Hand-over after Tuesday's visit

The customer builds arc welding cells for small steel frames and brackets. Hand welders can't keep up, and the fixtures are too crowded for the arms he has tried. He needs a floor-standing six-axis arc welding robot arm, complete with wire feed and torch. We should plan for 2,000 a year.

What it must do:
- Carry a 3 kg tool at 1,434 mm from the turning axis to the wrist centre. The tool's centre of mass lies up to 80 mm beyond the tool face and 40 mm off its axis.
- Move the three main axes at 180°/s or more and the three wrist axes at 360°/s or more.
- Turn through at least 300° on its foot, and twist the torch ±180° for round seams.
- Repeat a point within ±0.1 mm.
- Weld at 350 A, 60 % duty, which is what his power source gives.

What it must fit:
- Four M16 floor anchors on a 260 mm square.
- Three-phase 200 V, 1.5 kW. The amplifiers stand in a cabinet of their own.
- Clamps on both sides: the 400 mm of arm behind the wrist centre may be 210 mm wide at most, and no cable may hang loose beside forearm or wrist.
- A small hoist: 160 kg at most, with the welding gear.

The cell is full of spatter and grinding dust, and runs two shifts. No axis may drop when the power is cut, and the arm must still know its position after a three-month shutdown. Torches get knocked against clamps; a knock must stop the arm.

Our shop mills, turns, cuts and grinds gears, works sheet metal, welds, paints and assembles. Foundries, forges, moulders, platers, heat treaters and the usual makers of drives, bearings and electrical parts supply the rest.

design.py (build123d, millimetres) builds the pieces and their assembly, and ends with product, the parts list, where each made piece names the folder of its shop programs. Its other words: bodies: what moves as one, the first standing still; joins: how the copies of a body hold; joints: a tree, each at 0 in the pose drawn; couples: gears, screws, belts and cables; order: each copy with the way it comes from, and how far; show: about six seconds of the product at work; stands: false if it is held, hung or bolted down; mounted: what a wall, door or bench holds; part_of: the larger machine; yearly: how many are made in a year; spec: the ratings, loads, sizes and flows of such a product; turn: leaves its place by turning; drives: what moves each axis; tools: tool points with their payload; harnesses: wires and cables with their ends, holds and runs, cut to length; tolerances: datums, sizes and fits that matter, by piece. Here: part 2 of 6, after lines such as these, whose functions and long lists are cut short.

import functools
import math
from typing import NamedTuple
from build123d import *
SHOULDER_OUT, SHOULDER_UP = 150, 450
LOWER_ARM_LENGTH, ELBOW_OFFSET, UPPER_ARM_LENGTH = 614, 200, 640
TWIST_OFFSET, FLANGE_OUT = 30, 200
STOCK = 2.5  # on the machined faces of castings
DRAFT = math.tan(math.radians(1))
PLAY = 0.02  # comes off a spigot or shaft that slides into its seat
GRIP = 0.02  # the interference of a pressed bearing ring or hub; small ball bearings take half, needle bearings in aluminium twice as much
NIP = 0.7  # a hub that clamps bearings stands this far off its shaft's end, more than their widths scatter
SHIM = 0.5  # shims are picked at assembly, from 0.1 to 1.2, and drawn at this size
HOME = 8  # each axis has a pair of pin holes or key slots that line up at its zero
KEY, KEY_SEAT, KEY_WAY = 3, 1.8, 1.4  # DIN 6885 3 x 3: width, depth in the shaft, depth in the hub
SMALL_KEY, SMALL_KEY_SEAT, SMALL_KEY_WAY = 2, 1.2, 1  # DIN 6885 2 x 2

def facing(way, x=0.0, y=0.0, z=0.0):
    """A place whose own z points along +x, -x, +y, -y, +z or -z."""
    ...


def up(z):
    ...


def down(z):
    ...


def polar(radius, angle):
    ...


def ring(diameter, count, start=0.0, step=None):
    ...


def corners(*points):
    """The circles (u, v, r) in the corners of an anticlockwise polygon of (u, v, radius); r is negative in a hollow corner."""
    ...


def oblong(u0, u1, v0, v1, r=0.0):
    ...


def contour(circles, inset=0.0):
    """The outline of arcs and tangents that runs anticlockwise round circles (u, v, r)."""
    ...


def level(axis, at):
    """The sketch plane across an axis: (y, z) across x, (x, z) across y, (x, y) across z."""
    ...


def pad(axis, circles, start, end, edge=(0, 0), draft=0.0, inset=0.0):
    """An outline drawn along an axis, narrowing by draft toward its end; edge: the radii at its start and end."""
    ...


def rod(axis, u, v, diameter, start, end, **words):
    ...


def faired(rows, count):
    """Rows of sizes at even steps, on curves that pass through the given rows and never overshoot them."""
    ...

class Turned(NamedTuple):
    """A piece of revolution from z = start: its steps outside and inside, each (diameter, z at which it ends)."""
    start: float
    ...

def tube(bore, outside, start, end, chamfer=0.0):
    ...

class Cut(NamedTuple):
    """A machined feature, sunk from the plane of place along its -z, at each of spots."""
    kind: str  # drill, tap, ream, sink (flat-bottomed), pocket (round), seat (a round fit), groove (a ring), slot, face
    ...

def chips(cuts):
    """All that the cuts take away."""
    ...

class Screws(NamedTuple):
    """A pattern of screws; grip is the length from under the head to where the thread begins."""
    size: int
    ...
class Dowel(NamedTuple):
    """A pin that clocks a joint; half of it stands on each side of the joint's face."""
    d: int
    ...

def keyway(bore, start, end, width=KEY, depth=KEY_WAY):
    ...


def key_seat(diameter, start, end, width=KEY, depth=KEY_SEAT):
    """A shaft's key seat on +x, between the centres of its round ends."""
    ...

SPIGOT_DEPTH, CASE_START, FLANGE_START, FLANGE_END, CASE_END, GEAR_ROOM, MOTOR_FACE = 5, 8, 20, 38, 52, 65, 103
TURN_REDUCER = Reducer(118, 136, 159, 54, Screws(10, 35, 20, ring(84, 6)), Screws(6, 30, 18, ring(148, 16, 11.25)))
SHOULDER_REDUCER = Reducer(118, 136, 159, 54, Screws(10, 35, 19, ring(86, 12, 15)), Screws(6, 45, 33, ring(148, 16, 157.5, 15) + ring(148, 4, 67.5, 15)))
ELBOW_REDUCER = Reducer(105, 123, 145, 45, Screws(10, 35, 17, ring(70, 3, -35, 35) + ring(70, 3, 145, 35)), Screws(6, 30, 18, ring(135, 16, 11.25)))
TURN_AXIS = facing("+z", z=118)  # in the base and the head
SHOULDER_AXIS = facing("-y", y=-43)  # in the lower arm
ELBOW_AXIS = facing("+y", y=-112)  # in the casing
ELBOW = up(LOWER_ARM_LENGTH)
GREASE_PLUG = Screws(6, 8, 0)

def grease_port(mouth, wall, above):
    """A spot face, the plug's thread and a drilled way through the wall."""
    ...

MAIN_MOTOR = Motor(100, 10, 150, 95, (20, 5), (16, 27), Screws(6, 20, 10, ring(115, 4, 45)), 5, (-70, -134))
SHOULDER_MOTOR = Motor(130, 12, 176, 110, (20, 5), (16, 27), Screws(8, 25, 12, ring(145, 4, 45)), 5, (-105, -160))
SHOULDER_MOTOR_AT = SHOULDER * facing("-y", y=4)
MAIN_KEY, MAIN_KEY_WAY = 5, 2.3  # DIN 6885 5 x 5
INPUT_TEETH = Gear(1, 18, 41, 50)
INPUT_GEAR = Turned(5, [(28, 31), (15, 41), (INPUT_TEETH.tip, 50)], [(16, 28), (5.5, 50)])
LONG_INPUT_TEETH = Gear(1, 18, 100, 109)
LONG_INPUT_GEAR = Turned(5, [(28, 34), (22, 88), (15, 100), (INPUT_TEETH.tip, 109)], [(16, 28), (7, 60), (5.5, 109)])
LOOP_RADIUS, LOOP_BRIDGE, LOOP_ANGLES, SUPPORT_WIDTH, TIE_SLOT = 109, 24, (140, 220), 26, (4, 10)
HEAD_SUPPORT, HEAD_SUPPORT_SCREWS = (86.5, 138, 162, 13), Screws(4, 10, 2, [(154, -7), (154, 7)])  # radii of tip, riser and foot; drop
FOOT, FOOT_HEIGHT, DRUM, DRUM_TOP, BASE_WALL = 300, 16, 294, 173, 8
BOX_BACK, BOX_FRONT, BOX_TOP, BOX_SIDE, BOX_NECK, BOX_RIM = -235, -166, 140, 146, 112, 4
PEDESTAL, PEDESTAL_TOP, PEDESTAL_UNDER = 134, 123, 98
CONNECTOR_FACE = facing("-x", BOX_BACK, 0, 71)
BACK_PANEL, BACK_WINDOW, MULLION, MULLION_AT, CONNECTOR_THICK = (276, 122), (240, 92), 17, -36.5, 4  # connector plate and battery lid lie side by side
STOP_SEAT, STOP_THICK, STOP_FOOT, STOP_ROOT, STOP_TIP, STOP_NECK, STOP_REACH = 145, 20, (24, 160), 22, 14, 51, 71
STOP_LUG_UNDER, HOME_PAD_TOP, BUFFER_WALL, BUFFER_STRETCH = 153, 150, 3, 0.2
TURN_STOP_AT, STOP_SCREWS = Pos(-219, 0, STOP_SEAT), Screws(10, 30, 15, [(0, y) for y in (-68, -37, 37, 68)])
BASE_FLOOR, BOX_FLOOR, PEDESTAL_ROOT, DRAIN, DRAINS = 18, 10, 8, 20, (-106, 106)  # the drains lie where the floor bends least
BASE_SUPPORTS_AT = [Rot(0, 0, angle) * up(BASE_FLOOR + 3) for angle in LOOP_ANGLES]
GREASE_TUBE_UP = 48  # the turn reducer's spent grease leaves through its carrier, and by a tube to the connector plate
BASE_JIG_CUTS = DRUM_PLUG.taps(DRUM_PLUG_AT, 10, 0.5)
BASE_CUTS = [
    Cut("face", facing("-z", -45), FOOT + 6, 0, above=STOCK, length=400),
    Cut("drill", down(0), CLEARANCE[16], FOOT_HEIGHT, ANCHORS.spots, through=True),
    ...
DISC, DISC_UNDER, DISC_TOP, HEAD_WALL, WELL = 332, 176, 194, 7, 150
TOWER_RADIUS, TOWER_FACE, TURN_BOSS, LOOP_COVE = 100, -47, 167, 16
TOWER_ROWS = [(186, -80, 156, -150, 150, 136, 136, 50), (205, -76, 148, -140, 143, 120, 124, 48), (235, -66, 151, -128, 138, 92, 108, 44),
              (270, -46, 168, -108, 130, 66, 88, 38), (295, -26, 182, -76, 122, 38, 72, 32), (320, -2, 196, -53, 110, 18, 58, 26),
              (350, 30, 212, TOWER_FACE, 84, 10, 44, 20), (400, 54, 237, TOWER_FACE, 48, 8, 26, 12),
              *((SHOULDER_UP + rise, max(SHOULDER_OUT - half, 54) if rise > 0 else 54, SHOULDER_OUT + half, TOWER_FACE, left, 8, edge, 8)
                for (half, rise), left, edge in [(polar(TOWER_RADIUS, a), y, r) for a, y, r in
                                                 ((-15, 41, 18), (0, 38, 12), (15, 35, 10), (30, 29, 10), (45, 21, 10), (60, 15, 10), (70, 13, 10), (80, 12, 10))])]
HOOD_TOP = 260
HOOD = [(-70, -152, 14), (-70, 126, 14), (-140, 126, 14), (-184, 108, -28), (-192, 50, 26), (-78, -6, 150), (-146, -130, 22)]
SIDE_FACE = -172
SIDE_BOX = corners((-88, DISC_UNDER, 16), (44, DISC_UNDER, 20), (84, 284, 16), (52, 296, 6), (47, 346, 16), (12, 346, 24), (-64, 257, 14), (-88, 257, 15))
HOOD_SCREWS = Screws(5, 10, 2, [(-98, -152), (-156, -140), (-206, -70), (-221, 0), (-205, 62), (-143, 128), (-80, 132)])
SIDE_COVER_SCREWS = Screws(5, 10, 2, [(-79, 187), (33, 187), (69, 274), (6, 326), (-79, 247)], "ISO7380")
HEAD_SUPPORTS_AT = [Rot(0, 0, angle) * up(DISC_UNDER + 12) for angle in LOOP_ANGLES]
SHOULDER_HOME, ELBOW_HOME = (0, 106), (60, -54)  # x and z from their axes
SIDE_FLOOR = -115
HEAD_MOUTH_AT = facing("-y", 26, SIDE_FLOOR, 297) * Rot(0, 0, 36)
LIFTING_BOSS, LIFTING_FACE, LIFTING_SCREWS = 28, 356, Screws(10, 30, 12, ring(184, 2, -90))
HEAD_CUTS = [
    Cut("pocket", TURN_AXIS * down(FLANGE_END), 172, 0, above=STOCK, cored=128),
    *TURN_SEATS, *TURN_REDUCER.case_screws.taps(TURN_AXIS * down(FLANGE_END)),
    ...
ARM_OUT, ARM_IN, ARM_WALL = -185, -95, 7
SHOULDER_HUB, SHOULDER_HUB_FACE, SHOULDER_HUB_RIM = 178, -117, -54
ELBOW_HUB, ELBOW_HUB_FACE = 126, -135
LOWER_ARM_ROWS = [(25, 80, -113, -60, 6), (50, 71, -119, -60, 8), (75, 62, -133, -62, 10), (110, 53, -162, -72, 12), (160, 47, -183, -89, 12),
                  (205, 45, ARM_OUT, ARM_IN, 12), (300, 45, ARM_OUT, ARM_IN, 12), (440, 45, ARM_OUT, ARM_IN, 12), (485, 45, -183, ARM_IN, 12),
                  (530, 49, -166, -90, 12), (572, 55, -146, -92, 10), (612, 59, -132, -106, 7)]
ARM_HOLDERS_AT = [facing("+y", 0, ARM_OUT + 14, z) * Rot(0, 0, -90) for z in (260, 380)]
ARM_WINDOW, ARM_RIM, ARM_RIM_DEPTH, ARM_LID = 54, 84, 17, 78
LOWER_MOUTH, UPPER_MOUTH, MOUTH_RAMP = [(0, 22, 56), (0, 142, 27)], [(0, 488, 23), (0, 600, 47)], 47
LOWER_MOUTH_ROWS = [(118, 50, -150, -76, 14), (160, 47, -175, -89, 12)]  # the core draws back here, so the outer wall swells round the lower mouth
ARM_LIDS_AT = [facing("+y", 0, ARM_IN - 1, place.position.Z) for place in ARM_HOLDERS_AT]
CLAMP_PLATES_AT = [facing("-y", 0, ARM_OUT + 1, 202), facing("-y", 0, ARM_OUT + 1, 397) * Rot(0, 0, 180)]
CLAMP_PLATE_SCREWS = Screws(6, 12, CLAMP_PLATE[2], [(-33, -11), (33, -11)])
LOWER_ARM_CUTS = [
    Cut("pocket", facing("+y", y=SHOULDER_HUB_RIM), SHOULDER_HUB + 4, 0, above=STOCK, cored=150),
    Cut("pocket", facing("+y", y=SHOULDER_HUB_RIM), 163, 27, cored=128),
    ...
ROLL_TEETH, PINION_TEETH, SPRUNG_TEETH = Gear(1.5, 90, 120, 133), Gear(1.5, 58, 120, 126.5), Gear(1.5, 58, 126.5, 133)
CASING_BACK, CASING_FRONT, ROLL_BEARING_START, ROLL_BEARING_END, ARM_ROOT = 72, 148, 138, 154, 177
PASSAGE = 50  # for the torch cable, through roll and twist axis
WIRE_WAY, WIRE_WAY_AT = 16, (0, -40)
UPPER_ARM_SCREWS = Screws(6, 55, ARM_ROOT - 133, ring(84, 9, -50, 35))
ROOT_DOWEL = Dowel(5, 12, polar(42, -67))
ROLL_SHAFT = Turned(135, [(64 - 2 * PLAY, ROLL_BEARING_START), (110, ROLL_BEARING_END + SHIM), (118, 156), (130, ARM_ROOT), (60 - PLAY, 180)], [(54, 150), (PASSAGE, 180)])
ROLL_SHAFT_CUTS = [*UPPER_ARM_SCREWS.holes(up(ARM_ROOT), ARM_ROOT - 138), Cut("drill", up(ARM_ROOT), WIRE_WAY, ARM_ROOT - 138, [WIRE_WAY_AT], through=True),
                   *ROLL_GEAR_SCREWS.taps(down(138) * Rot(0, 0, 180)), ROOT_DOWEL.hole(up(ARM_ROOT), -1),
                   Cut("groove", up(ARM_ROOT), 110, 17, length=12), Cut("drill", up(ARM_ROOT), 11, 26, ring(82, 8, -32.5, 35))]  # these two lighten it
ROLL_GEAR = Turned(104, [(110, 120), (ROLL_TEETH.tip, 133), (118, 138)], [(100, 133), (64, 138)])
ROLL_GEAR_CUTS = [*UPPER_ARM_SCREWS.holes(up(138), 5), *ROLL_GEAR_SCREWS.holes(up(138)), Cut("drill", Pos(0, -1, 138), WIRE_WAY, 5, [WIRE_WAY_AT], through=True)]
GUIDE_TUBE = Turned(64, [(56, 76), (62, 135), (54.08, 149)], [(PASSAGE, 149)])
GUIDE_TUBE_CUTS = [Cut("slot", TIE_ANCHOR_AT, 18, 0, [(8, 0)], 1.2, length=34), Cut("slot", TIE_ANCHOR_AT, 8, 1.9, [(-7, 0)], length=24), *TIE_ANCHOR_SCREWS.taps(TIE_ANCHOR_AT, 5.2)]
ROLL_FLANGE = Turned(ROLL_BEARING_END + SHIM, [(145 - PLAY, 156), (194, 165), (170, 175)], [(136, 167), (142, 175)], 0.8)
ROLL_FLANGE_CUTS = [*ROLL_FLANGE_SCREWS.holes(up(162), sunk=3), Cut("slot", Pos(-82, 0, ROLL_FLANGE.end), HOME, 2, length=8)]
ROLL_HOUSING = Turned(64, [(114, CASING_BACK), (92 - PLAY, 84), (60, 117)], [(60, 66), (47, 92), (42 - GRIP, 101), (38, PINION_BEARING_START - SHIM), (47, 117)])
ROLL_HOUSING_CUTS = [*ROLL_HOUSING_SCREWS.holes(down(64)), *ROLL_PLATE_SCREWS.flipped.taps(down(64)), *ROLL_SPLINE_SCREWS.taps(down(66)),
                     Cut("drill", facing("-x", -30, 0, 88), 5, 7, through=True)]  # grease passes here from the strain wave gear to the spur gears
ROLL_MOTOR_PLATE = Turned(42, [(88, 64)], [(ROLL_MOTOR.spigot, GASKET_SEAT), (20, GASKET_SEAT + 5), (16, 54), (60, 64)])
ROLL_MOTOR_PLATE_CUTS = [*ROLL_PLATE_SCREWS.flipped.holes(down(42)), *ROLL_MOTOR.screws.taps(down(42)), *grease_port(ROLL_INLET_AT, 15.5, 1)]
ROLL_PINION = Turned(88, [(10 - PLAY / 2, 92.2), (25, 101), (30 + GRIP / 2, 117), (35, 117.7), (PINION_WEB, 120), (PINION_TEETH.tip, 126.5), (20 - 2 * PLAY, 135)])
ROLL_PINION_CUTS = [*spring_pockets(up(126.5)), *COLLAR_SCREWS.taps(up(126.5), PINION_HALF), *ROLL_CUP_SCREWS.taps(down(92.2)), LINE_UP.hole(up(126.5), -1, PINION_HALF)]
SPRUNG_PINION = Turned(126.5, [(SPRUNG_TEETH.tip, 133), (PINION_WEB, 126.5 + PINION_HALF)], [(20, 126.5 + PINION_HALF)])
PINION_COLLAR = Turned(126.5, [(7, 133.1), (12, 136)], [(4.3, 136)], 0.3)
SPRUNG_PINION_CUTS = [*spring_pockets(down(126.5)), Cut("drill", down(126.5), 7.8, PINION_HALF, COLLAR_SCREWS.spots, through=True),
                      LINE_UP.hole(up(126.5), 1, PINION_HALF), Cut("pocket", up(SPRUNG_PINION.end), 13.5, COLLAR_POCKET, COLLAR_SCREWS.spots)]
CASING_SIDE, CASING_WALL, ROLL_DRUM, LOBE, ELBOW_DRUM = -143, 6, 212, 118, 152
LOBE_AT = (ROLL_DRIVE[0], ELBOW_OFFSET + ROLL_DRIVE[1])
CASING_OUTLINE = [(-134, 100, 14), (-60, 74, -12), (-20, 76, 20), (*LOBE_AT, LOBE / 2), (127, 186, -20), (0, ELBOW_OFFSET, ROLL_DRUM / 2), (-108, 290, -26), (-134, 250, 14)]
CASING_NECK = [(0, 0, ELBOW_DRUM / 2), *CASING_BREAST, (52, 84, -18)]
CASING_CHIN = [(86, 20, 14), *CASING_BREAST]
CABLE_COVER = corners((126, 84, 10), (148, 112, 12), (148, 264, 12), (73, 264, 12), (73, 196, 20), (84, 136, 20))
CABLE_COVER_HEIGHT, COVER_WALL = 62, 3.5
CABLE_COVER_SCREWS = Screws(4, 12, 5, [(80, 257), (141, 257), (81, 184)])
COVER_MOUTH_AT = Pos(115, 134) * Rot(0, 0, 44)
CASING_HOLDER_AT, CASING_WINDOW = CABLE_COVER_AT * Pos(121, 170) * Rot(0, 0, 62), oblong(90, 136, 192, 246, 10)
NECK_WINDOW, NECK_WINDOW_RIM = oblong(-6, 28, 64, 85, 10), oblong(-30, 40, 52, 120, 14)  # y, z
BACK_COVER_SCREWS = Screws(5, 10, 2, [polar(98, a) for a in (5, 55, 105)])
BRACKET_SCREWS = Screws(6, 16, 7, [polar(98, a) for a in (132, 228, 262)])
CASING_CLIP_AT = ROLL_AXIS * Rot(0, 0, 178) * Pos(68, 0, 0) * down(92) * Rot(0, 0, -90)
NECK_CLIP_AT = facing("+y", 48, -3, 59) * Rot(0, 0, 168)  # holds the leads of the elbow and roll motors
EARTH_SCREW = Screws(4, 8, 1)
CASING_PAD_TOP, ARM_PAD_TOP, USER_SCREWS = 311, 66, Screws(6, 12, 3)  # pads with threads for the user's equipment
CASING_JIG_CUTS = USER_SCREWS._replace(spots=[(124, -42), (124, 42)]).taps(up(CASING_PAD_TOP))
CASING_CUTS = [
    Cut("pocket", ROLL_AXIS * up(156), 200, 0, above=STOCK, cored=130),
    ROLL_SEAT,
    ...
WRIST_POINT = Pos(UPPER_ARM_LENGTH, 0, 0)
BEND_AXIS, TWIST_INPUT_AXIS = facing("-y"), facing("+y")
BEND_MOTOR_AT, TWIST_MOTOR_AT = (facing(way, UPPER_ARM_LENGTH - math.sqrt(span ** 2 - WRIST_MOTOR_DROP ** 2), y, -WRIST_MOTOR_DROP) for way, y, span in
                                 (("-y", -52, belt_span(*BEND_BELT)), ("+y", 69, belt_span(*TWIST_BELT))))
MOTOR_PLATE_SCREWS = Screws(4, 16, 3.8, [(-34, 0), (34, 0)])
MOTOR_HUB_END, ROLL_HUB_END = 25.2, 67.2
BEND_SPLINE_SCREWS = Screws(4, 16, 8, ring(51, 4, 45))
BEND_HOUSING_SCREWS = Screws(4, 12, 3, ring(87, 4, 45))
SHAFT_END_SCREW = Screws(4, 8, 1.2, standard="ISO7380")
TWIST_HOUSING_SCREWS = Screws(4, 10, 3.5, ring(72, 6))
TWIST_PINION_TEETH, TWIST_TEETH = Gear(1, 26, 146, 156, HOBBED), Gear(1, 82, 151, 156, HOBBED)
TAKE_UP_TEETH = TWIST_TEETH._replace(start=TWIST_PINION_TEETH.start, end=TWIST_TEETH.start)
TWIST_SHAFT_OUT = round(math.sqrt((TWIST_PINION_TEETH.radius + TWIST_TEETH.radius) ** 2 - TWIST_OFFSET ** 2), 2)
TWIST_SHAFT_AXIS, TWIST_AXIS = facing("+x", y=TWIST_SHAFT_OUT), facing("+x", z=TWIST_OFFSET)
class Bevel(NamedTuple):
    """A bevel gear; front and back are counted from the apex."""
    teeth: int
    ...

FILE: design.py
BEVEL_PINION = Bevel(20, 8, 16, 10.5, 67 - SHIM - TWIST_SHAFT_OUT, (SMALL_KEY, SMALL_KEY_WAY))
BEVEL_WHEEL = Bevel(30, 10, 17, 8, 21 - SHIM, (KEY, KEY_WAY))
SMALL_END_SCREW = Screws(3, 10, 1, standard="ISO7380")
TWIST_INPUT_SHAFT = Turned(55.8, [(8 - PLAY, 67.4), (12, 84), (15, 86), (10 - PLAY, 92.5)], [], 0.3)
TWIST_INPUT_SHAFT_CUTS = [*SHAFT_END_SCREW.taps(up(92.5)), *SMALL_END_SCREW.taps(down(TWIST_INPUT_SHAFT.start)),
                          key_seat(8, 55, 64.5, SMALL_KEY, SMALL_KEY_SEAT), key_seat(10, 88, 93.5)]
TWIST_SPACER = tube(12.1, 15, 73, 78, 0.2)  # between the inner rings; faced to suit, so that the end screw just takes up the balls' play
# A preloaded pair of bearings beside the bevel wheel locates the pinion shaft; its far end floats in a needle bearing.
TWIST_SHAFT = Turned(8.4, [(10 - PLAY, 21.6), (15, 35), (18, TWIST_PINION_TEETH.start), (TWIST_PINION_TEETH.tip, 156), (15, 161), (12 + GRIP / 2, 174)], [], 0.3)
TWIST_SHAFT_CUTS = [*SHAFT_END_SCREW.taps(down(TWIST_SHAFT.start)), key_seat(10, 7, 18)]
CIRCLIP = (22.6, 29.4, 1.2)  # DIN 472 28, in its groove
CIRCLIP_GROOVE = Cut("pocket", TWIST_SHAFT_AXIS * up(21), CIRCLIP[1], 1.3)
NOSE, NOSE_BACK, NOSE_JOINT, NOSE_END, COLUMN = 102, 110, 159, 184, 42
NOSE_OUTLINE = [(0, 0, NOSE / 2), (TWIST_SHAFT_OUT, -TWIST_OFFSET, COLUMN / 2)]
NOSE_SCREWS = Screws(4, 45, 34, ring(93, 6, -3.7))
NOSE_DOWEL = polar(46.5, 146.3)
FLANGE_SCREWS = Screws(3, 12, 6 + NIP, ring(55, 8, 22.5))
SMALL_WASHER = (4.3, 9, 0.8)
TOOL_SCREWS = Screws(4, 12, 6 + SMALL_WASHER[2], ring(76, 6))
FLANGE_DOWEL, TOOL_DOWEL, TWIST_HOME = Dowel(3, 8, (27.5, 0)), Dowel(4, 10, polar(38, 30)), 4
TAKE_UP_RING = tube(65, TAKE_UP_TEETH.tip, TAKE_UP_TEETH.start, TAKE_UP_TEETH.end, 0.3)
TAKE_UP_SCREWS = Screws(3, 10, TAKE_UP_RING.end - TAKE_UP_RING.start, ring(71.4, 6), "ISO7380")
TAKE_UP_RING_CUTS = TAKE_UP_SCREWS.holes(up(TAKE_UP_RING.end))
SEAL_LEAD_IN = (4, 4)  # ISO 6194-1, shafts of 50 to 70: this one enters its rear seal against the lip, where no sleeve can be drawn out
OUTPUT_SHAFT = Turned(134, [(65 - PLAY, TWIST_TEETH.start), (TWIST_TEETH.tip, TWIST_TEETH.end), (65, 162), (60, 185 - NIP)], [(PASSAGE, 185 - NIP)], 0.3, SEAL_LEAD_IN)
OUTPUT_SHAFT_CUTS = [*FLANGE_SCREWS.taps(up(OUTPUT_SHAFT.end)), FLANGE_DOWEL.hole(up(OUTPUT_SHAFT.end), -1),
                     *TAKE_UP_SCREWS.taps(down(TWIST_TEETH.start), TWIST_TEETH.end - TWIST_TEETH.start)]
TOOL_FLANGE = Turned(182, [(70, 194), (84, FLANGE_OUT)], [(60 + PLAY, 185), (PASSAGE, 191), (62, FLANGE_OUT)], 0.3)
TOOL_FLANGE_CUTS = [*FLANGE_SCREWS.holes(up(191), 6), *TOOL_SCREWS.taps(up(FLANGE_OUT), 6), FLANGE_DOWEL.hole(up(191), -1, 6), TOOL_DOWEL.hole(up(FLANGE_OUT), -1, 6),
                    Cut("slot", Rot(0, 0, 90) * Pos(43, 0, FLANGE_OUT), TWIST_HOME, 6.5, length=4)]
SEAL_RING = Turned(182 + SHIM, [(78 - PLAY, NOSE_END), (NOSE, 193)], [(73, 186.5), (82, 193)])
# The nose has two grease outlets. One lies behind the needle bearing; to the other the grease passes spur mesh and flange bearings, a notch in the retainer and a drilling
NEEDLE_OUTLET_AT = Pos(TWIST_SHAFT_OUT + 4.5, -TWIST_OFFSET - 3.5, NOSE_END)
NOSE_OUTLET_ANGLE, NOSE_OUTLET_UP, GREASE_WAY, GREASE_WAY_OUT = 216, 175, 4, 43.5
NOSE_OUTLET_AT, GREASE_WAY_AT = (Rot(0, 0, NOSE_OUTLET_ANGLE) * place for place in (facing("+x", NOSE / 2 - 0.5, 0, NOSE_OUTLET_UP), Pos(GREASE_WAY_OUT, 0, NOSE_END)))
NOSE_OUTLET_CUTS = grease_port(NOSE_OUTLET_AT, 12, 0.5)
SEAL_RING_CUTS = [*NOSE_SCREWS.holes(up(193), 9), Cut("slot", Rot(0, 0, 90) * Pos(49, 0, 193), TWIST_HOME, 1.5, length=8),
                  Cut("slot", GREASE_WAY_AT * down(0), GREASE_WAY + 1, 1, [(-4.5, 0)], NOSE_END - SEAL_RING.start, length=9)]
OUTPUT_HOUSING_CUTS = [
    Cut("pocket", up(NOSE_END), 73, NOSE_END - NOSE_JOINT + 2.5), Cut("seat", up(NOSE_END), 78, 22, cored=73),
    *NOSE_SCREWS.holes(up(NOSE_END), NOSE_END - NOSE_JOINT),
    Cut("ream", up(NOSE_END), 4, NOSE_END - NOSE_JOINT, [NOSE_DOWEL], through=True),
    Cut("seat", down(NOSE_JOINT), 24 - 2 * GRIP, 15, [(TWIST_SHAFT_OUT, TWIST_OFFSET)], 2), Cut("pocket", down(174), 20, 1.5, [(TWIST_SHAFT_OUT, TWIST_OFFSET)]),
    *GREASE_PLUG.taps(NEEDLE_OUTLET_AT), Cut("drill", GREASE_WAY_AT, GREASE_WAY, NOSE_END - NOSE_OUTLET_UP),
]

# ---- Wrist body
CHEEK_OUT, CHEEK_IN, BOSS_IN, BOSS_OUT, PIVOT_BOSS, CAP_FACE = -40, -26, 24, 71, 86, -42
CHEEK = [(0, 0, PIVOT_BOSS / 2), (92, -112, -90), (134, -4, 8), (134, 52, 8), (80, 110, -64)]
GEAR_CAP = Turned(CAP_FACE - 3, [(54, CAP_FACE), (34 - PLAY, CAP_FACE + 3)])
GEAR_CAP_SCREWS = Screws(4, 10, 3, ring(44, 2, 90), "ISO7380")
GEAR_CAP_CUTS = [*GEAR_CAP_SCREWS.holes(up(CAP_FACE)), *GREASE_PLUG.taps(up(GEAR_CAP.end), 6)]
TWIST_INLET_AT = facing("+y", 84, TWIST_SHAFT_OUT + COLUMN / 2 - 1)
BEND_OUTLET_AT, BEND_HOME = facing("-x", 1 - PIVOT_BOSS / 2, -32.5), polar(54, -25)
HOME_PLUG, HOME_PLUG_AT = Screws(5, 10, 0, standard="ISO7380"), facing("-y", 58, -36.5, -4)
WRIST_CUTS = [
    Cut("face", TWIST_AXIS * Pos(8, 0, NOSE_JOINT), 110, 0, above=STOCK, length=126),
    Cut("seat", TWIST_AXIS * up(NOSE_JOINT), 86, 15, cored=54),
    Cut("seat", TWIST_AXIS * up(144), 78, 7, cored=54), Cut("pocket", TWIST_AXIS * up(137), 68, 5, cored=54),
    Cut("pocket", TWIST_SHAFT_AXIS * up(NOSE_JOINT), 31, 15), Cut("drill", TWIST_SHAFT_AXIS * up(144), 23, 112, through=True),
    *grease_port(TWIST_INLET_AT, 9.5, 1), *grease_port(BEND_OUTLET_AT, 28, 1), Cut("drill", BEND_AXIS * up(38), 5, 7, [(-15, 0)]),
    *NOSE_SCREWS.taps(TWIST_AXIS * up(NOSE_JOINT)), Cut("ream", TWIST_AXIS * up(NOSE_JOINT), 4, 8, [NOSE_DOWEL]),
    Cut("pocket", TWIST_SHAFT_AXIS * down(CAP_FACE), 68, 0, above=STOCK),
    Cut("seat", TWIST_SHAFT_AXIS * down(CAP_FACE), 34, 17 - CAP_FACE), Cut("seat", TWIST_SHAFT_AXIS * down(17), 28 - GRIP / 2, 18), CIRCLIP_GROOVE,
    *GEAR_CAP_SCREWS.taps(TWIST_SHAFT_AXIS * down(CAP_FACE)),
    Cut("pocket", TWIST_INPUT_AXIS * up(BOSS_OUT), 116, 0, above=STOCK),
    Cut("seat", TWIST_INPUT_AXIS * up(BOSS_OUT), 72 - GRIP, 9), Cut("pocket", TWIST_INPUT_AXIS * up(62), 66, 0.3), Cut("pocket", TWIST_INPUT_AXIS * up(62), 56.5, 1),
    Cut("pocket", TWIST_INPUT_AXIS * up(61), 36, 16),
    Cut("slot", TWIST_INPUT_AXIS * up(62), 20, 5, [(-18.9, 0)], length=14),  # opens the bearing's floor where the bevel wheel's bore grazes it
    Cut("pocket", BEND_AXIS * up(-CHEEK_OUT), 104, 0, above=STOCK), Cut("ream", BEND_AXIS * up(-CHEEK_OUT), HOME, 8, [BEND_HOME]),
    Cut("seat", BEND_AXIS * up(-CHEEK_OUT), 60, 2), Cut("seat", BEND_AXIS * up(38), 16 - GRIP / 2, 5), Cut("pocket", BEND_AXIS * up(33), 13, 1.5),
    *BEND_SPLINE_SCREWS.taps(BEND_AXIS * up(38), 12),
    Cut("pocket", HOME_PLUG_AT, 14, 0, above=2), *HOME_PLUG.taps(HOME_PLUG_AT, 10.5),
]

# ---- Upper arm and its covers
RIGHT_FACE, LEFT_FACE, UPPER_WALL, ROOT_FLANGE, BELT_COVER_HEIGHT = -66, 83, 6, 132, 18
RIGHT_OUTLINE = [(236, -50, 46), (340, 104, 200), (UPPER_ARM_LENGTH, 0, 52), (350, 296, -300)]
LEFT_OUTLINE = [(236, -50, 48), (340, 104, 202), (UPPER_ARM_LENGTH, 0, 60), (330, 296, -298)]  # its top edge runs parallel to the twist belt, so the cover's screw bosses clear it
SPINE = corners((186, -40, 14), (540, -20, 14), (540, 24, 14), (450, 20, 200), (330, 42, 300), (186, 62, 14))
FLARE_START, FLARE_END = (462, 31), (552, 72.5)  # the left prong's slanted inner face
FORK = corners((394, -30, 8), (522, -30, 8), (536, -43, 8), (740, -43, 8), (740, 72.5, 8), (*FLARE_END, 20), (*FLARE_START, 40), (394, 31, 8))
FLARE_AT = Plane(FLARE_START, x_dir=Vector(FLARE_END) - Vector(FLARE_START)).location * Rot(90, 0, 0)
TROUGH, TROUGH_FLOOR = corners((233, -52, 8), (275, -52, 40), (375, -30, 40), (420, -30, 8), (420, 31, 8), (375, 31, 40), (275, 55, 40), (233, 55, 8)), -27


def on_rim(outline, spots):
    """Each spot moved to the nearest place on a cover's line of screws."""
    line = contour(outline, 5)
    return [tuple(round(v, 1) for v in tuple(line.closest_points(Vertex(*spot, 0))[0])[:2]) for spot in spots]


RIM_SPOTS = [(190, -50), (301, -92), (407, -86), (500, -72), (599, -54), (700, 0), (589, 40), (490, 18), (396, 3), (291, -8)]
RIGHT_COVER_SCREWS = Screws(4, 10, 3.5, on_rim(RIGHT_OUTLINE, RIM_SPOTS))
LEFT_COVER_SCREWS = Screws(4, 10, 4, [(x, -z) for x, z in on_rim(LEFT_OUTLINE, [*RIM_SPOTS, (665, 52), (665, -52)])])
LEFT_COVER_THREAD = 7.2  # short, so that the drill leaves a floor in the prong's thin tip
RIGHT_COVER_AT, LEFT_COVER_AT = facing("-y", y=RIGHT_FACE), facing("+y", y=LEFT_FACE)
ARM_ROOT_AT = facing("+x") * down(ARM_ROOT) * Rot(0, 0, 180)
ARM_EARTH_AT = TWIST_MOTOR_AT * Pos(-34, 29, -1.5)
# The fork's inner faces are cut from the pivots' bores.
FORK_FACES = [Cut("pocket", WRIST_POINT * BEND_AXIS * down(41), 108, 0, above=STOCK), Cut("pocket", WRIST_POINT * TWIST_INPUT_AXIS * down(72.5), 98, 0, above=STOCK)]
UPPER_ARM_JIG_CUTS = USER_SCREWS.taps(Pos(209, 0, ARM_PAD_TOP))
UPPER_ARM_CUTS = [
    Cut("face", facing("-y", 442, RIGHT_FACE, -20), 160, 0, above=STOCK, length=512),
    Cut("pocket", WRIST_POINT * BEND_AXIS * up(-RIGHT_FACE), 73, 25, cored=66),
    Cut("seat", WRIST_POINT * BEND_AXIS * up(-RIGHT_FACE), 78, 22, cored=73),
    *BEND_HOUSING_SCREWS.taps(WRIST_POINT * BEND_AXIS * up(-RIGHT_FACE)), *RIGHT_COVER_SCREWS.taps(RIGHT_COVER_AT),
    Cut("face", facing("+y", 445, LEFT_FACE, -18), 170, 0, above=STOCK, length=524),
    Cut("pocket", WRIST_POINT * TWIST_INPUT_AXIS * up(LEFT_FACE), 86, 4, cored=52),
    Cut("seat", WRIST_POINT * TWIST_INPUT_AXIS * up(79), 60, 7 + STOCK, cored=52),
    *TWIST_HOUSING_SCREWS.taps(WRIST_POINT * TWIST_INPUT_AXIS * up(79), 6.5),
    Cut("tap", LEFT_COVER_AT, LEFT_COVER_SCREWS.size, LEFT_COVER_THREAD, LEFT_COVER_SCREWS.spots),
    *(cut for place in (BEND_MOTOR_AT, TWIST_MOTOR_AT) for cut in
      (Cut("pocket", place, 30, 0, MOTOR_PLATE_SCREWS.spots, STOCK), *MOTOR_PLATE_SCREWS.taps(place, 14))),
    Cut("pocket", ARM_ROOT_AT, ROOT_FLANGE + 4, 0, above=STOCK, cored=48), Cut("seat", ARM_ROOT_AT, 60, 4, cored=48),
    *UPPER_ARM_SCREWS.taps(ARM_ROOT_AT), Cut("drill", ARM_ROOT_AT, WIRE_WAY, 28, [WIRE_WAY_AT], through=True),
    ROOT_DOWEL.hole(facing("+x", ARM_ROOT), 1), *FORK_FACES, Cut("sink", ARM_EARTH_AT, 13, 0, above=0.5), *EARTH_SCREW.taps(ARM_EARTH_AT, 12.5),
    Cut("slot", facing("-y", ARM_ROOT + 1, 1 - ROOT_FLANGE / 2), HOME, 2, length=10), Cut("pocket", WRIST_POINT * BEND_AXIS * up(-RIGHT_FACE), HOME, 25, [BEND_HOME]),
]


# ---- Castings: each is its skin, less the rooms that the cores leave, less what is machined
@functools.cache
def base_skin():
    half = FOOT / 2
    with BuildPart() as skin:
        add(rod("z", 0, 0, DRUM, -STOCK, BOX_TOP + 8, edge=(0, 1), draft=DRAFT))
        add(pad("z", corners((BOX_BACK - BOX_RIM, -BOX_SIDE, 8), (BOX_FRONT, -BOX_SIDE, 10), (BOX_FRONT + 14, -BOX_NECK, 14), (-60, -BOX_NECK, 8), (-60, BOX_NECK, 8),
                             (BOX_FRONT + 14, BOX_NECK, 14), (BOX_FRONT, BOX_SIDE, 10), (BOX_BACK - BOX_RIM, BOX_SIDE, 8)), -STOCK, BOX_TOP, (0, 4), DRAFT))
        fillet(skin.new_edges, 5)
        add(rod("z", 0, 0, DRUM - 8, BOX_TOP, DRUM_TOP + STOCK, draft=DRAFT))
        add(pad("z", oblong(-half, half, -half, half, 20), -STOCK, FOOT_HEIGHT, (0, 2), DRAFT))
        add(pad("z", oblong(-190, -120, -half + 6, half - 6, 6), -STOCK, FOOT_HEIGHT - 1, draft=DRAFT))
        add(pad("x", oblong(-16, 16, HOME_PAD_TOP - 28, HOME_PAD_TOP, 5), half - 12, half, (0, 2)))  # pad for the home mark
        add(pad("z", centred(*STOP_FOOT, 4), BOX_TOP - STOP_SEAT - 3, STOCK, draft=2 * DRAFT, inset=-1).moved(TURN_STOP_AT))
    return skin.part


@functools.cache
def base_rooms():
    inner = DRUM - 8 - 2 * BASE_WALL
    width, height = BACK_WINDOW
    middle = CONNECTOR_FACE.position.Z
    with BuildPart() as room:
        add(pad("z", corners((BOX_BACK + 14, 10 - BOX_SIDE, 8), (BOX_FRONT - 9, 10 - BOX_SIDE, 8), (BOX_FRONT + 5, -BOX_NECK + 10, 14), (-80, -BOX_NECK + 10, 8), (-80, BOX_NECK - 10, 8),
                             (BOX_FRONT + 5, BOX_NECK - 10, 14), (BOX_FRONT - 9, BOX_SIDE - 10, 8), (BOX_BACK + 14, BOX_SIDE - 10, 8)), BOX_FLOOR, BOX_TOP - BASE_WALL, (0, 5)))
        add(rod("z", 0, 0, DRUM - 6, 90, BOX_TOP), mode=Mode.SUBTRACT)
        add(rod("z", 0, 0, DRUM + 10, 0, BASE_FLOOR, edge=(0, 6)), mode=Mode.SUBTRACT)
        add(pad("z", centred(*STOP_FOOT, 4), middle + height / 2 + 1 - STOP_SEAT, 0, (4, 0), inset=-1).moved(TURN_STOP_AT), mode=Mode.SUBTRACT)  # rib for the stop's threads
        add(rod("z", 0, 0, inner, BASE_FLOOR, DRUM_TOP + 30, draft=DRAFT / 4, inset=-1))
        with BuildSketch(Plane.XZ):
            add(Face(contour(corners((0, 0, 0), (PEDESTAL / 2 + 20, 0, 0), (PEDESTAL / 2 + 20, BASE_FLOOR, 0), (PEDESTAL / 2 + 3, BASE_FLOOR, PEDESTAL_ROOT),
                                     (PEDESTAL / 2, PEDESTAL_TOP + STOCK, 0), (0, PEDESTAL_TOP + STOCK, 0)))))
        revolve(mode=Mode.SUBTRACT)
        add([pad("z", oblong(62, 83, -15, 15, 3), -6, 0).moved(place) for place in BASE_SUPPORTS_AT], mode=Mode.SUBTRACT)
        add(rod("x", 0, GREASE_TUBE_UP, DRAIN, -80, -50))
        for left, right in ((-width / 2, MULLION_AT - MULLION / 2), (MULLION_AT + MULLION / 2, width / 2)):
            add(pad("x", oblong(left, right, middle - height / 2, middle + height / 2, 10), BOX_BACK - 20, BOX_BACK + 20))
        add(rod("z", 0, 0, PEDESTAL - 14, -30, PEDESTAL_UNDER - STOCK, edge=(0, 4), draft=DRAFT))
        add([rod("z", x, 0, d, -10, top) for x in DRAINS for d, top in ((DRAIN, BASE_FLOOR + 1), (DRAIN + 8, 4.8))])
    return [room.part]


def make_base():
    with BuildPart() as base:
        add(base_skin())
        add(base_rooms(), mode=Mode.SUBTRACT)
        add(chips(BASE_CUTS + BASE_JIG_CUTS), mode=Mode.SUBTRACT)
    return base.part


def tower(rows, count, wall=0.0):
    sections = []
    for z, back, front, right, left, r_right, r_left, r_back in faired(rows, count):
        back, front, right, left = back + wall, front - 1.2 * wall, right + 1.6 * wall, left - 1.4 * wall
        sections.append(level("z", z) * contour(corners((back, right, r_back), (front, right, r_right), (front, left, r_left), (back, left, r_back))))
    return Solid.make_loft(sections)

@functools.cache
def head_skin():
    with BuildPart() as skin:
        add(rod("z", 0, 0, DISC, DISC_UNDER, DISC_TOP, edge=(0, 7), draft=DRAFT))
        add(tower(TOWER_ROWS, 20))
        add(pad("y", corners((126, 530, 3), (180, 530, 3), (176, 598, 6), (130, 598, 6)), TOWER_FACE + 1, TOWER_FACE + 17, (2.5, 2.5)))  # lug for the shoulder's home pin
        add(rod("y", SHOULDER_OUT, SHOULDER_UP, 134, TOWER_FACE + 2, TOWER_FACE - 1 - STOCK))
        add(pad("z", HOOD, DISC_UNDER, HOOD_TOP, draft=DRAFT))
        add(pad("y", SIDE_BOX, -96, SIDE_FACE - STOCK, (5, 0)))
        add(pad("y", corners((-60, 240, 5), (72, 240, 5), (46, 346, 12), (-8, 354, 12), (-44, 340, 12)), -98, -78, (4, 4)))  # shields the turn motor
        add(pad("z", corners((40, -148, 6), (84, -130, 30), (118, -100, 6), (118, -60, 6), (40, -60, 6)), DISC_TOP - 4, 228, (0, 3), 2 * DRAFT))  # clamping pad
        add(pad("x", corners((-122, 220, 4), (-50, 220, 4), (-50, 322, 4), (-64, 322, 8)), 82, 94, (3, 3)))  # rib from that pad to the tower
        add(rod("z", 168, 88, 36, 268, 338, edge=(14, 4)))  # clamping boss
        add(pad("y", oblong(104, 150, 284, 308, 4), TOWER_FACE - 8, -82, (0, 3)))  # pad under the shoulder
        add([rod("z", *spot, LIFTING_BOSS, foot, LIFTING_FACE + STOCK, edge=(6, 0)) for spot, foot in zip(LIFTING_SCREWS.spots, (LIFTING_FACE - 46, LIFTING_FACE - 80))])
        with BuildSketch(Plane.XZ):  # the reducer's boss; the cable loops roll in the cove at its root
            foot = TURN_AXIS.position.Z + FLANGE_END - STOCK
            add(Face(contour(corners((0, foot, 0), (TURN_BOSS / 2 - 0.5, foot, 0), (TURN_BOSS / 2, DISC_UNDER, LOOP_COVE), (TURN_BOSS / 2 + 20, DISC_UNDER, 0),
                                     (TURN_BOSS / 2 + 20, DISC_UNDER + 1, 0), (0, DISC_UNDER + 1, 0)))))
        revolve()
        add(pad("z", oblong(147, 164.5, -14, 14, 4), DISC_UNDER + 1, STOP_LUG_UNDER, (0, 2), DRAFT))  # lug that meets the turn stop at 171 degrees, and its root
        add(Solid.make_loft([level("z", DISC_UNDER + 1) * contour(oblong(147.5, 163, -27, 27, 4)), level("z", DISC_UNDER - 10) * contour(oblong(148, 162.5, -12, 12, 4))], ruled=True))
    return skin.part


@functools.cache
def head_rooms():
    motor_seat, gear_room = (TURN_AXIS.position.Z + z for z in (MOTOR_FACE + STOCK, GEAR_ROOM - STOCK))
    with BuildPart() as well:
        add(tower([(DISC_UNDER + 9, *TOWER_ROWS[1][1:]), *TOWER_ROWS[1:7]], 8, HEAD_WALL))
        add(pad("z", oblong(-100, -54, -160, 160), DISC_UNDER, HOOD_TOP), mode=Mode.SUBTRACT)
        add(rod("z", 0, 0, WELL, DISC_TOP, 356, edge=(0, 4)))
        add(pad("z", oblong(-60, 53, -56, 56, 12), 300, 420))
        add(pad("x", oblong(62, 108, 204, 248, 10), -100, -10))  # from the hood to the shoulder motor
        add(rod("z", 0, 0, WELL + 4, DISC_UNDER, DISC_TOP + 1), mode=Mode.SUBTRACT)
        add(rod("z", 0, 0, 134, DISC_UNDER, motor_seat), mode=Mode.SUBTRACT)
        add(pad("z", oblong(-100, 90, SIDE_FACE, -76), DISC_UNDER, 360), mode=Mode.SUBTRACT)
        add(rod("z", 0, 0, MAIN_MOTOR.spigot - 2 * STOCK, gear_room - 1, motor_seat + 1))
        add(rod("z", 0, 0, TURN_REDUCER.case - 2 * STOCK, gear_room, 125, draft=DRAFT))
    with BuildPart() as duct:
        add(pad("z", HOOD, DISC_UNDER + 8, HOOD_TOP + 20, (4, 0), inset=HEAD_WALL + 1))
        add([rod("z", x, y, 15, HOOD_TOP - 22, HOOD_TOP, edge=(4, 0)) for x, y in HOOD_SCREWS.spots], mode=Mode.SUBTRACT)
        add(rod("z", 0, 0, WELL + 2 * HEAD_WALL + 4, DISC_UNDER, HOOD_TOP), mode=Mode.SUBTRACT)
        add(pad("z", oblong(-90, 0, -180, -94), HOOD_TOP - 6, HOOD_TOP + 30), mode=Mode.SUBTRACT)
        add([pad("z", oblong(140, 166, -16, 16, 5), -12, 0, (0, 2)).moved(place) for place in HEAD_SUPPORTS_AT], mode=Mode.SUBTRACT)
        with BuildSketch(Plane.XY.offset(DISC_UNDER - LOOP_COVE)):  # the harnesses come up here
            Circle(HEAD_SUPPORT[1] + 4)
            Circle(85, mode=Mode.SUBTRACT)
            Polygon((0, 0), polar(250, LOOP_ANGLES[0] - 10), polar(250, LOOP_ANGLES[1] + 10), align=None, mode=Mode.INTERSECT)
        extrude(amount=DISC_TOP - DISC_UNDER + LOOP_COVE)
    with BuildPart() as side:
        add(pad("y", SIDE_BOX, SIDE_FLOOR, SIDE_FACE - 20, inset=HEAD_WALL))
        add([rod("y", x, z, 15, SIDE_FACE + 20, SIDE_FACE - STOCK, edge=(4, 0)) for x, z in SIDE_COVER_SCREWS.spots], mode=Mode.SUBTRACT)
        add(pad("x", oblong(-30, 26, 1, 77, 12), 0, 70).moved(HEAD_MOUTH_AT))  # the conduits leave here
    with BuildPart() as shoulder:
        face = SHOULDER_MOTOR_AT.position.Y
        add(rod("y", SHOULDER_OUT, SHOULDER_UP, 176, face + STOCK, 130))
        add(rod("y", SHOULDER_OUT, SHOULDER_UP, SHOULDER_MOTOR.spigot - 2 * STOCK, face - 28 + STOCK, face + 5))
        add(rod("y", SHOULDER_OUT, SHOULDER_UP, 40, TOWER_FACE - 30, face))
    return [well.part, duct.part, side.part, shoulder.part]


def make_turning_head():
    with BuildPart() as head:
        add(head_skin())
        for room in head_rooms():
            add(room, mode=Mode.SUBTRACT)
        add(chips(HEAD_CUTS), mode=Mode.SUBTRACT)
    return head.part


def beam(rows, count, wall=0.0):
    """The lower arm's box section; its outer and inner faces fall away from the parting in the middle."""
    sections = []
    for z, half, outer, inner, r in faired(rows, count):
        half, outer, inner, r = half - wall, outer + wall, inner - wall, r - wall / 2
        fall = half * DRAFT
        sections.append(level("z", z) * contour(corners((0, outer, 0), (half, outer + fall, r), (half, inner - fall, r), (0, inner, 0), (-half, inner - fall, r), (-half, outer + fall, r))))
    return Solid.make_loft(sections)


@functools.cache
def lower_arm_skin():
    with BuildPart() as skin:
        add(beam(LOWER_ARM_ROWS, 18))
        add(rod("y", 0, 0, SHOULDER_HUB, SHOULDER_HUB_RIM + STOCK, SHOULDER_HUB_FACE, edge=(0, 6)))
        fillet(skin.new_edges, 5)
        add(rod("y", 0, LOWER_ARM_LENGTH, ELBOW_HUB, -104, ELBOW_HUB_FACE, edge=(0, 6)))
        add(pad("y", [(58, 562, 10), (40, 562, 10)], -122, -104, (4, 0)))  # lugs beside both hubs
        add(pad("x", oblong(-102, -77, 142, 168, 8), 20, 43, (2, 2)))
        add(pad("x", oblong(-108, -66, 38, 60, 4), 62, 85, (0, 2)))  # pads for the home marks
        add(pad("x", oblong(-124, -108, 3, 15, 2), ELBOW_HUB / 2 - 6, ELBOW_HUB / 2 + 2.5, (0, 1.5)).moved(ELBOW))
    return skin.part


@functools.cache
def lower_arm_rooms():
    floor = ARM_HOLDERS_AT[0].position.Y
    with BuildPart() as room:
        add(beam([*LOWER_MOUTH_ROWS, *LOWER_ARM_ROWS[5:9], (522, 47, -166, -93, 14)], 10, ARM_WALL))
        add([pad("y", oblong(-24, 24, p.position.Z - 11, p.position.Z + 11, 5), ARM_OUT, floor, (0, 2)) for p in ARM_HOLDERS_AT], mode=Mode.SUBTRACT)
        add([rod("y", at.X * 1.06, at.Z, 18, ARM_OUT, ARM_OUT + 19, edge=(0, 4)) for at in
             ((place * Pos(*spot)).position for place in CLAMP_PLATES_AT for spot in CLAMP_PLATE_SCREWS.spots)], mode=Mode.SUBTRACT)
        add([rod("z", 0, 0, ARM_RIM, 0, -ARM_RIM_DEPTH, edge=(0, 5)).moved(place) for place in ARM_LIDS_AT], mode=Mode.SUBTRACT)
        add(pad("y", UPPER_MOUTH, ARM_OUT, ARM_OUT + ARM_RIM_DEPTH + 1, (0, 5), inset=-18), mode=Mode.SUBTRACT)  # a like rim inside the upper mouth
        add([rod("z", 0, 0, ARM_WINDOW, -ARM_RIM_DEPTH - 1, 25).moved(place) for place in ARM_LIDS_AT])
        add(pad("y", LOWER_MOUTH, SHOULDER_HUB_FACE - 0.5, ARM_OUT - 20, (10, 0)))  # the conduits' mouths, between ridges
        add(pad("y", UPPER_MOUTH, ELBOW_HUB_FACE - 0.5, ARM_OUT - 20, (8, 0)))
        add(Solid.make_cylinder(MOUTH_RAMP / 2, 100, Plane((0, -144, 500), x_dir=(1, 0, 0), z_dir=(0, -1, 4))))
    with BuildPart() as cup:
        add(rod("y", 0, 0, SHOULDER_REDUCER.case - 2 * STOCK, SHOULDER_AXIS.position.Y - GEAR_ROOM, SHOULDER_HUB_RIM))
        add(rod("y", 0, 0, 163 - 2 * STOCK, SHOULDER_AXIS.position.Y - FLANGE_END + STOCK, SHOULDER_HUB_RIM + 20))
    return [room.part, cup.part]


def make_lower_arm():
    with BuildPart() as arm:
        add(lower_arm_skin())
        add(lower_arm_rooms(), mode=Mode.SUBTRACT)
        add(chips(LOWER_ARM_CUTS), mode=Mode.SUBTRACT)
    return arm.part


@functools.cache
def casing_skin():
    reducer_face, motor_face = (ELBOW_AXIS.position.Y + z for z in (FLANGE_END, MOTOR_FACE))
    with BuildPart() as skin:
        add(pad("x", CASING_OUTLINE, CASING_BACK - STOCK, CASING_FRONT, (0, 7), DRAFT))
        add(pad("x", oblong(-57, 57, 270, CASING_PAD_TOP, 5), 112, 136, (3, 3)))  # pad for the user's equipment
        fillet(skin.new_edges, 3)
        add(rod("x", 0, ELBOW_OFFSET, 194, CASING_FRONT - 4, 156 + STOCK, draft=DRAFT))
        add(pad("y", CASING_NECK, reducer_face + 1, motor_face - 2, (8, 0)))
        add(pad("y", CASING_CHIN, -30, 90, (0, 10)))
        add(rod("y", 0, 0, ELBOW_DRUM - 2, reducer_face - STOCK, reducer_face + 20))
        add(pad("y", oblong(-52, 52, -52, 52, 22), motor_face - 10, motor_face + STOCK))
        add(rod("y", *ELBOW_HOME, 20, -73, -61))  # ear for the home pin
        add(rod("y", 84, 66, 20, -70, -79, edge=(0, 3)))  # clamping boss
        add(rod("z", 0, 0, 14, -14, 0).moved(NECK_CLIP_AT))
    return skin.part


@functools.cache
def casing_rooms():
    wall, gear_room = CASING_WALL, ELBOW_AXIS.position.Y + GEAR_ROOM - STOCK
    with BuildPart() as room:
        add(pad("x", CASING_OUTLINE, CASING_BACK + wall, CASING_FRONT - wall, (3, 3), inset=wall + 1))
        add(pad("y", CASING_NECK, -66, -18, (3, 3), inset=wall + 0.5))
        add(pad("y", CASING_CHIN, -40, 83, (3, 3), inset=wall + 1))
        add(pad("y", oblong(60, 160, 80, 280), CASING_SIDE - 10, CASING_SIDE + 15), mode=Mode.SUBTRACT)
        add(pad("x", NECK_WINDOW_RIM, CASING_BACK, CASING_BACK + 2 * wall, (0, 4)), mode=Mode.SUBTRACT)
        add(rod("x", 0, ELBOW_OFFSET, 180, CASING_BACK - 25, CASING_BACK + 12))
        add([rod("x", y, ELBOW_OFFSET + z, 16, CASING_BACK - STOCK, CASING_BACK + 21, edge=(0, 4)) for y, z in BACK_COVER_SCREWS.spots + BRACKET_SCREWS.spots], mode=Mode.SUBTRACT)
        add(rod("x", 0, ELBOW_OFFSET, 156, 104, 160, edge=(5, 0)), mode=Mode.SUBTRACT)
        add(rod("x", 0, ELBOW_OFFSET, 201, 138, 160), mode=Mode.SUBTRACT)
        add(rod("x", *tuple(CASING_CLIP_AT.position)[1:], 13, CASING_CLIP_AT.position.X, 112), mode=Mode.SUBTRACT)
        add(rod("x", *LOBE_AT, LOBE - 2, CASING_BACK - STOCK, 90), mode=Mode.SUBTRACT)
        add(rod("x", *LOBE_AT, LOBE - 12, 80, 160), mode=Mode.SUBTRACT)
        add(rod("y", 0, 0, ELBOW_DRUM - 2, -80, -5), mode=Mode.SUBTRACT)
        add(pad("y", CASING_WINDOW, CASING_SIDE - 25, CASING_SIDE + 20))  # from the cable cover
        add(pad("z", oblong(80, 110, 30, 76, 10), -20, 28))  # to the elbow motor
        add(pad("x", NECK_WINDOW, CASING_BACK - 25, CASING_BACK + 16))  # to the roll motor and the feeder
    with BuildPart() as roll:
        add(rod("x", 0, ELBOW_OFFSET, 137, 116 + STOCK, 185))
        add(rod("x", 0, ELBOW_OFFSET, 114, 100, 120))
        add(rod("x", *LOBE_AT, 88, CASING_BACK - 25, 139 - STOCK))
    with BuildPart() as elbow:
        add(rod("y", 0, 0, ELBOW_REDUCER.case - 2 * STOCK, -100, gear_room))
        add(rod("y", 0, 0, MAIN_MOTOR.spigot - 2 * STOCK, gear_room - 1, 20))
    return [room.part, roll.part, elbow.part]


def make_elbow_casing():
    with BuildPart() as casing:
        add(casing_skin())
        for room in casing_rooms():
            add(room, mode=Mode.SUBTRACT)
        add(chips(CASING_CUTS + CASING_JIG_CUTS), mode=Mode.SUBTRACT)
    return casing.part


def scallops(outline, screws, radius, start, end, draft):
    """A notch from each screw out through the cover's wall."""
    rim, notches = contour(outline, -20), []
    for spot in screws.spots:
        out = rim.closest_points(Vertex(*spot, 0))[0]
        notches.append(pad("z", [(*spot, radius), (out.X, out.Y, radius + 9)], start, end, draft=draft))
    return notches


def cover_room(outline, screws, height, edge, wall=COVER_WALL):
    with BuildPart() as room:
        add(pad("z", outline, -STOCK - 1, height - wall, (0, edge - wall), 1.5 * DRAFT, wall))
        add(scallops(outline, screws, 4.6 + COVER_WALL, -STOCK - 2, height, -1.5 * DRAFT), mode=Mode.SUBTRACT)
    return room.part


def cover_casting(outline, screws, height, edge, wall=COVER_WALL):
    """A dished cover on z = 0, with its screws in notches of the wall."""
    with BuildPart() as cover:
        add(pad("z", outline, -STOCK, height, (0, edge), 1.5 * DRAFT))
        add(scallops(outline, screws, 4.8, screws.grip, height + 1, -1.5 * DRAFT), mode=Mode.SUBTRACT)
        add(cover_room(outline, screws, height, edge, wall), mode=Mode.SUBTRACT)
    return cover.part


def cover_cuts(outline, screws):
    box = contour(outline).bounding_box()
    return [Cut("face", Pos(box.center()) * down(0), box.size.Y + 4, 0, above=STOCK, length=box.size.X + 4),
            *screws.flipped.holes(down(0))]


LEFT_COVER_OUTLINE = [(x, -z, r) for x, z, r in LEFT_OUTLINE[::-1]]
RIGHT_COVER = (RIGHT_OUTLINE, RIGHT_COVER_SCREWS, BELT_COVER_HEIGHT, 10)
LEFT_COVER = (LEFT_COVER_OUTLINE, LEFT_COVER_SCREWS, BELT_COVER_HEIGHT + 0.5, 10, COVER_WALL + 0.5)


def make_bend_belt_cover():
    with BuildPart() as cover:
        add(cover_casting(*RIGHT_COVER))
        add(chips(cover_cuts(*RIGHT_COVER[:2])), mode=Mode.SUBTRACT)
    return cover.part


def make_twist_belt_cover():
    with BuildPart() as cover:
        add(cover_casting(*LEFT_COVER))
        add(chips(cover_cuts(*LEFT_COVER[:2])), mode=Mode.SUBTRACT)
    return cover.part


SIDE_COVER = (CABLE_COVER, CABLE_COVER_SCREWS, CABLE_COVER_HEIGHT, 7)


def conduit_mouth():
    return pad("x", corners((-26.5, -10, 0), (30, -10, 0), (27, 54.5, 8), (-23.5, 54.5, 8)), -50, -10).moved(COVER_MOUTH_AT)


def cable_cover_casting():
    with BuildPart() as cover:
        add(cover_casting(*SIDE_COVER))
        add(conduit_mouth(), mode=Mode.SUBTRACT)
    return cover.part


def make_cable_cover():
    with BuildPart() as cover:
        add(cable_cover_casting())
        add(chips(cover_cuts(CABLE_COVER, CABLE_COVER_SCREWS)), mode=Mode.SUBTRACT)
    return cover.part


def prongs(right, left, inset=0.0):
    """The upper arm between its two cover faces."""
    return Solid.make_loft([level("y", right) * contour(RIGHT_OUTLINE, inset), level("y", left) * contour(LEFT_OUTLINE, inset)], ruled=True)


@functools.cache
def upper_arm_skin():
    with BuildPart() as skin:
        add(prongs(RIGHT_FACE - STOCK, LEFT_FACE + STOCK))
        add(pad("y", SPINE, -61, 64, (12, 12)))
        fillet(skin.new_edges, 4)
        add(rod("x", 0, 0, ROOT_FLANGE - 2, ARM_ROOT - STOCK, 204, edge=(0, 8)))
        add(pad("z", oblong(198, 220, -16, 16, 6), 40, ARM_PAD_TOP, (0, 2)))  # pad for a cable guide
    return skin.part


@functools.cache
def upper_arm_rooms():
    wall = UPPER_WALL - 1
    with BuildPart() as fork:
        add(pad("z", FORK, -130, 100))
        add([rod("z", 0, 0, face.d - 10, -3, STOCK).moved(face.place) for face in FORK_FACES], mode=Mode.SUBTRACT)
        add(pad("y", [(560, -44, 5), (590, -46, 5)], 69.5, 74, (2, 0)), mode=Mode.SUBTRACT)  # ribs and a pad on the left prong
        add([pad("z", outline, -2, 2.5, (0, 2)).moved(FLARE_AT) for outline in ([(61, -66, 3), (90, -32, 3)], oblong(66, 92, -14, 2, 4))], mode=Mode.SUBTRACT)
        add(pad("z", TROUGH, TROUGH_FLOOR, 100, (6, 0)))
        add(rod("x", 0, 0, PASSAGE, ARM_ROOT - 30, 244))
    with BuildPart() as room:
        add(prongs(RIGHT_FACE - 10, LEFT_FACE + 10, UPPER_WALL))
        add(pad("z", FORK, -130, 100, inset=-wall), mode=Mode.SUBTRACT)
        add(pad("z", TROUGH, TROUGH_FLOOR - wall, 100, (6 + wall, 0), inset=-wall), mode=Mode.SUBTRACT)
        add(rod("x", 0, 0, PASSAGE + 2 * wall, ARM_ROOT, 240), mode=Mode.SUBTRACT)
        add(rod("y", UPPER_ARM_LENGTH, 0, 104, RIGHT_FACE - STOCK, 0), mode=Mode.SUBTRACT)
        add(rod("y", UPPER_ARM_LENGTH, 0, 118, 0, LEFT_FACE + STOCK), mode=Mode.SUBTRACT)
        for place, screws in ((RIGHT_COVER_AT, RIGHT_COVER_SCREWS), (LEFT_COVER_AT, LEFT_COVER_SCREWS)):
            add([rod("z", *spot, 11, -15, STOCK, edge=(3, 0)).moved(place) for spot in screws.spots], mode=Mode.SUBTRACT)
        for place in (BEND_MOTOR_AT, TWIST_MOTOR_AT):  # ribs and bosses under the motor plates
            add([pad("z", oblong(u - 6, u + 6, -48, 48), -14, -1).moved(place) for u, _ in MOTOR_PLATE_SCREWS.spots], mode=Mode.SUBTRACT)
            add([pad("z", oblong(u - 7, u + 7, -13, 13, 5), -14, STOCK).moved(place) for u, _ in MOTOR_PLATE_SCREWS.spots], mode=Mode.SUBTRACT)
        add(rod("y", UPPER_ARM_LENGTH, 0, 68, RIGHT_FACE - 10, -35))
        add(rod("y", UPPER_ARM_LENGTH, 0, 55, 65, LEFT_FACE + 10))
    return [fork.part, room.part]


def make_upper_arm():
    with BuildPart() as arm:
        add(upper_arm_skin())
        for room in upper_arm_rooms():
            add(room, mode=Mode.SUBTRACT)
        add(chips(UPPER_ARM_CUTS + UPPER_ARM_JIG_CUTS), mode=Mode.SUBTRACT)
    return arm.part


@functools.cache
def wrist_skin():
    with BuildPart() as skin:
        with BuildSketch(Plane.XY.offset(TWIST_OFFSET)):
            add(Face(contour(corners((NOSE_BACK, 0, 0), (NOSE_JOINT + STOCK, 0, 0), (NOSE_JOINT + STOCK, NOSE / 2, 0), (140, NOSE / 2, 30), (NOSE_BACK, 44, 6)))))
        revolve(axis=Axis((0, 0, TWIST_OFFSET), (1, 0, 0)))
        add(rod("x", TWIST_SHAFT_OUT, 0, COLUMN, CAP_FACE + 4, NOSE_JOINT + STOCK))
        fillet(skin.new_edges, 6)
        add(pad("y", CHEEK, CHEEK_OUT + 0.5, CHEEK_IN, (3, 3)))
        fillet(skin.new_edges, 3)
        add(rod("y", 0, 0, 72, CHEEK_OUT - STOCK, CHEEK_IN - 4))
        add(rod("y", 0, 0, PIVOT_BOSS, 52, BOSS_OUT + STOCK, edge=(6, 0)))
        add(pad("z", NOSE_OUTLINE, 145, NOSE_JOINT + STOCK, (4, 0), inset=-0.3).moved(TWIST_AXIS))
        add(pad("x", oblong(BOSS_IN - 1, BOSS_OUT - 3, -29, 29, 18), CAP_FACE - STOCK, 36, (0, 6)))
        add(pad("y", corners((48, -27, 4), (132, -17, 4), (132, -7, 4), (48, -17, 4)), CHEEK_IN - 6, TWIST_SHAFT_OUT, (0, 3)))  # web from cheek to column
        add(pad("y", [(58, -4, 10), (42, 26, 4), (47, -10, 4)], CHEEK_OUT + 1.5, CHEEK_OUT - 1, (1, 0)), mode=Mode.SUBTRACT)  # recess round the home mark
    return skin.part


@functools.cache
def wrist_rooms():
    return [rod("x", 0, TWIST_OFFSET, 56, NOSE_BACK - 20, NOSE_JOINT + 30, edge=(12, 0)),
            rod("x", TWIST_SHAFT_OUT, 0, 29, CAP_FACE - 20, 17, edge=(0, 3)).fuse(rod("y", 0, 0, 31, TWIST_SHAFT_OUT + 3, BOSS_OUT + 15))]


def make_wrist_body():
    with BuildPart() as wrist:
        add(wrist_skin())
        add(wrist_rooms(), mode=Mode.SUBTRACT)
        add(chips(WRIST_CUTS), mode=Mode.SUBTRACT)
    return wrist.part


# ---- Turned and milled pieces
def turned_piece(shape, cuts=(), teeth=None, broached=None):
    with BuildPart() as piece:
        revolve(shape.section(), Axis.Z)
        if cuts:
            add(chips(cuts), mode=Mode.SUBTRACT)
        if broached:
            add(keyway(*broached), mode=Mode.SUBTRACT)
        if teeth:
            add(teeth.gaps(), mode=Mode.SUBTRACT)
    return piece.part


INPUT_KEYWAY = (16, 5, 25, MAIN_KEY, MAIN_KEY_WAY)
MOTOR_PULLEY_KEYWAY, FLYWHEEL_KEYWAY, BEND_PULLEY_KEYWAY, TWIST_PULLEY_KEYWAY = (8, 14, MOTOR_HUB_END), (8, 4, 14), (10, 67, 75.2), (10, 86, 92.7)


def make_input_gear():
    return turned_piece(INPUT_GEAR, teeth=INPUT_TEETH, broached=INPUT_KEYWAY)


def make_shoulder_input_gear():
    return turned_piece(LONG_INPUT_GEAR, teeth=LONG_INPUT_TEETH, broached=INPUT_KEYWAY)


def make_roll_shaft():
    return turned_piece(ROLL_SHAFT, ROLL_SHAFT_CUTS)


def make_roll_gear():
    return turned_piece(ROLL_GEAR, ROLL_GEAR_CUTS, ROLL_TEETH)


def make_guide_tube():
    return turned_piece(GUIDE_TUBE, GUIDE_TUBE_CUTS)


def make_roll_bearing_flange():
    return turned_piece(ROLL_FLANGE, ROLL_FLANGE_CUTS)


def make_roll_drive_housing():
    return turned_piece(ROLL_HOUSING, ROLL_HOUSING_CUTS)


def make_roll_motor_plate():
    return turned_piece(ROLL_MOTOR_PLATE, ROLL_MOTOR_PLATE_CUTS)


def make_roll_pinion():
    return turned_piece(ROLL_PINION, ROLL_PINION_CUTS, PINION_TEETH)


def make_sprung_pinion():
    return turned_piece(SPRUNG_PINION, SPRUNG_PINION_CUTS, SPRUNG_TEETH)

def make_pinion_collar():
    return turned_piece(PINION_COLLAR)
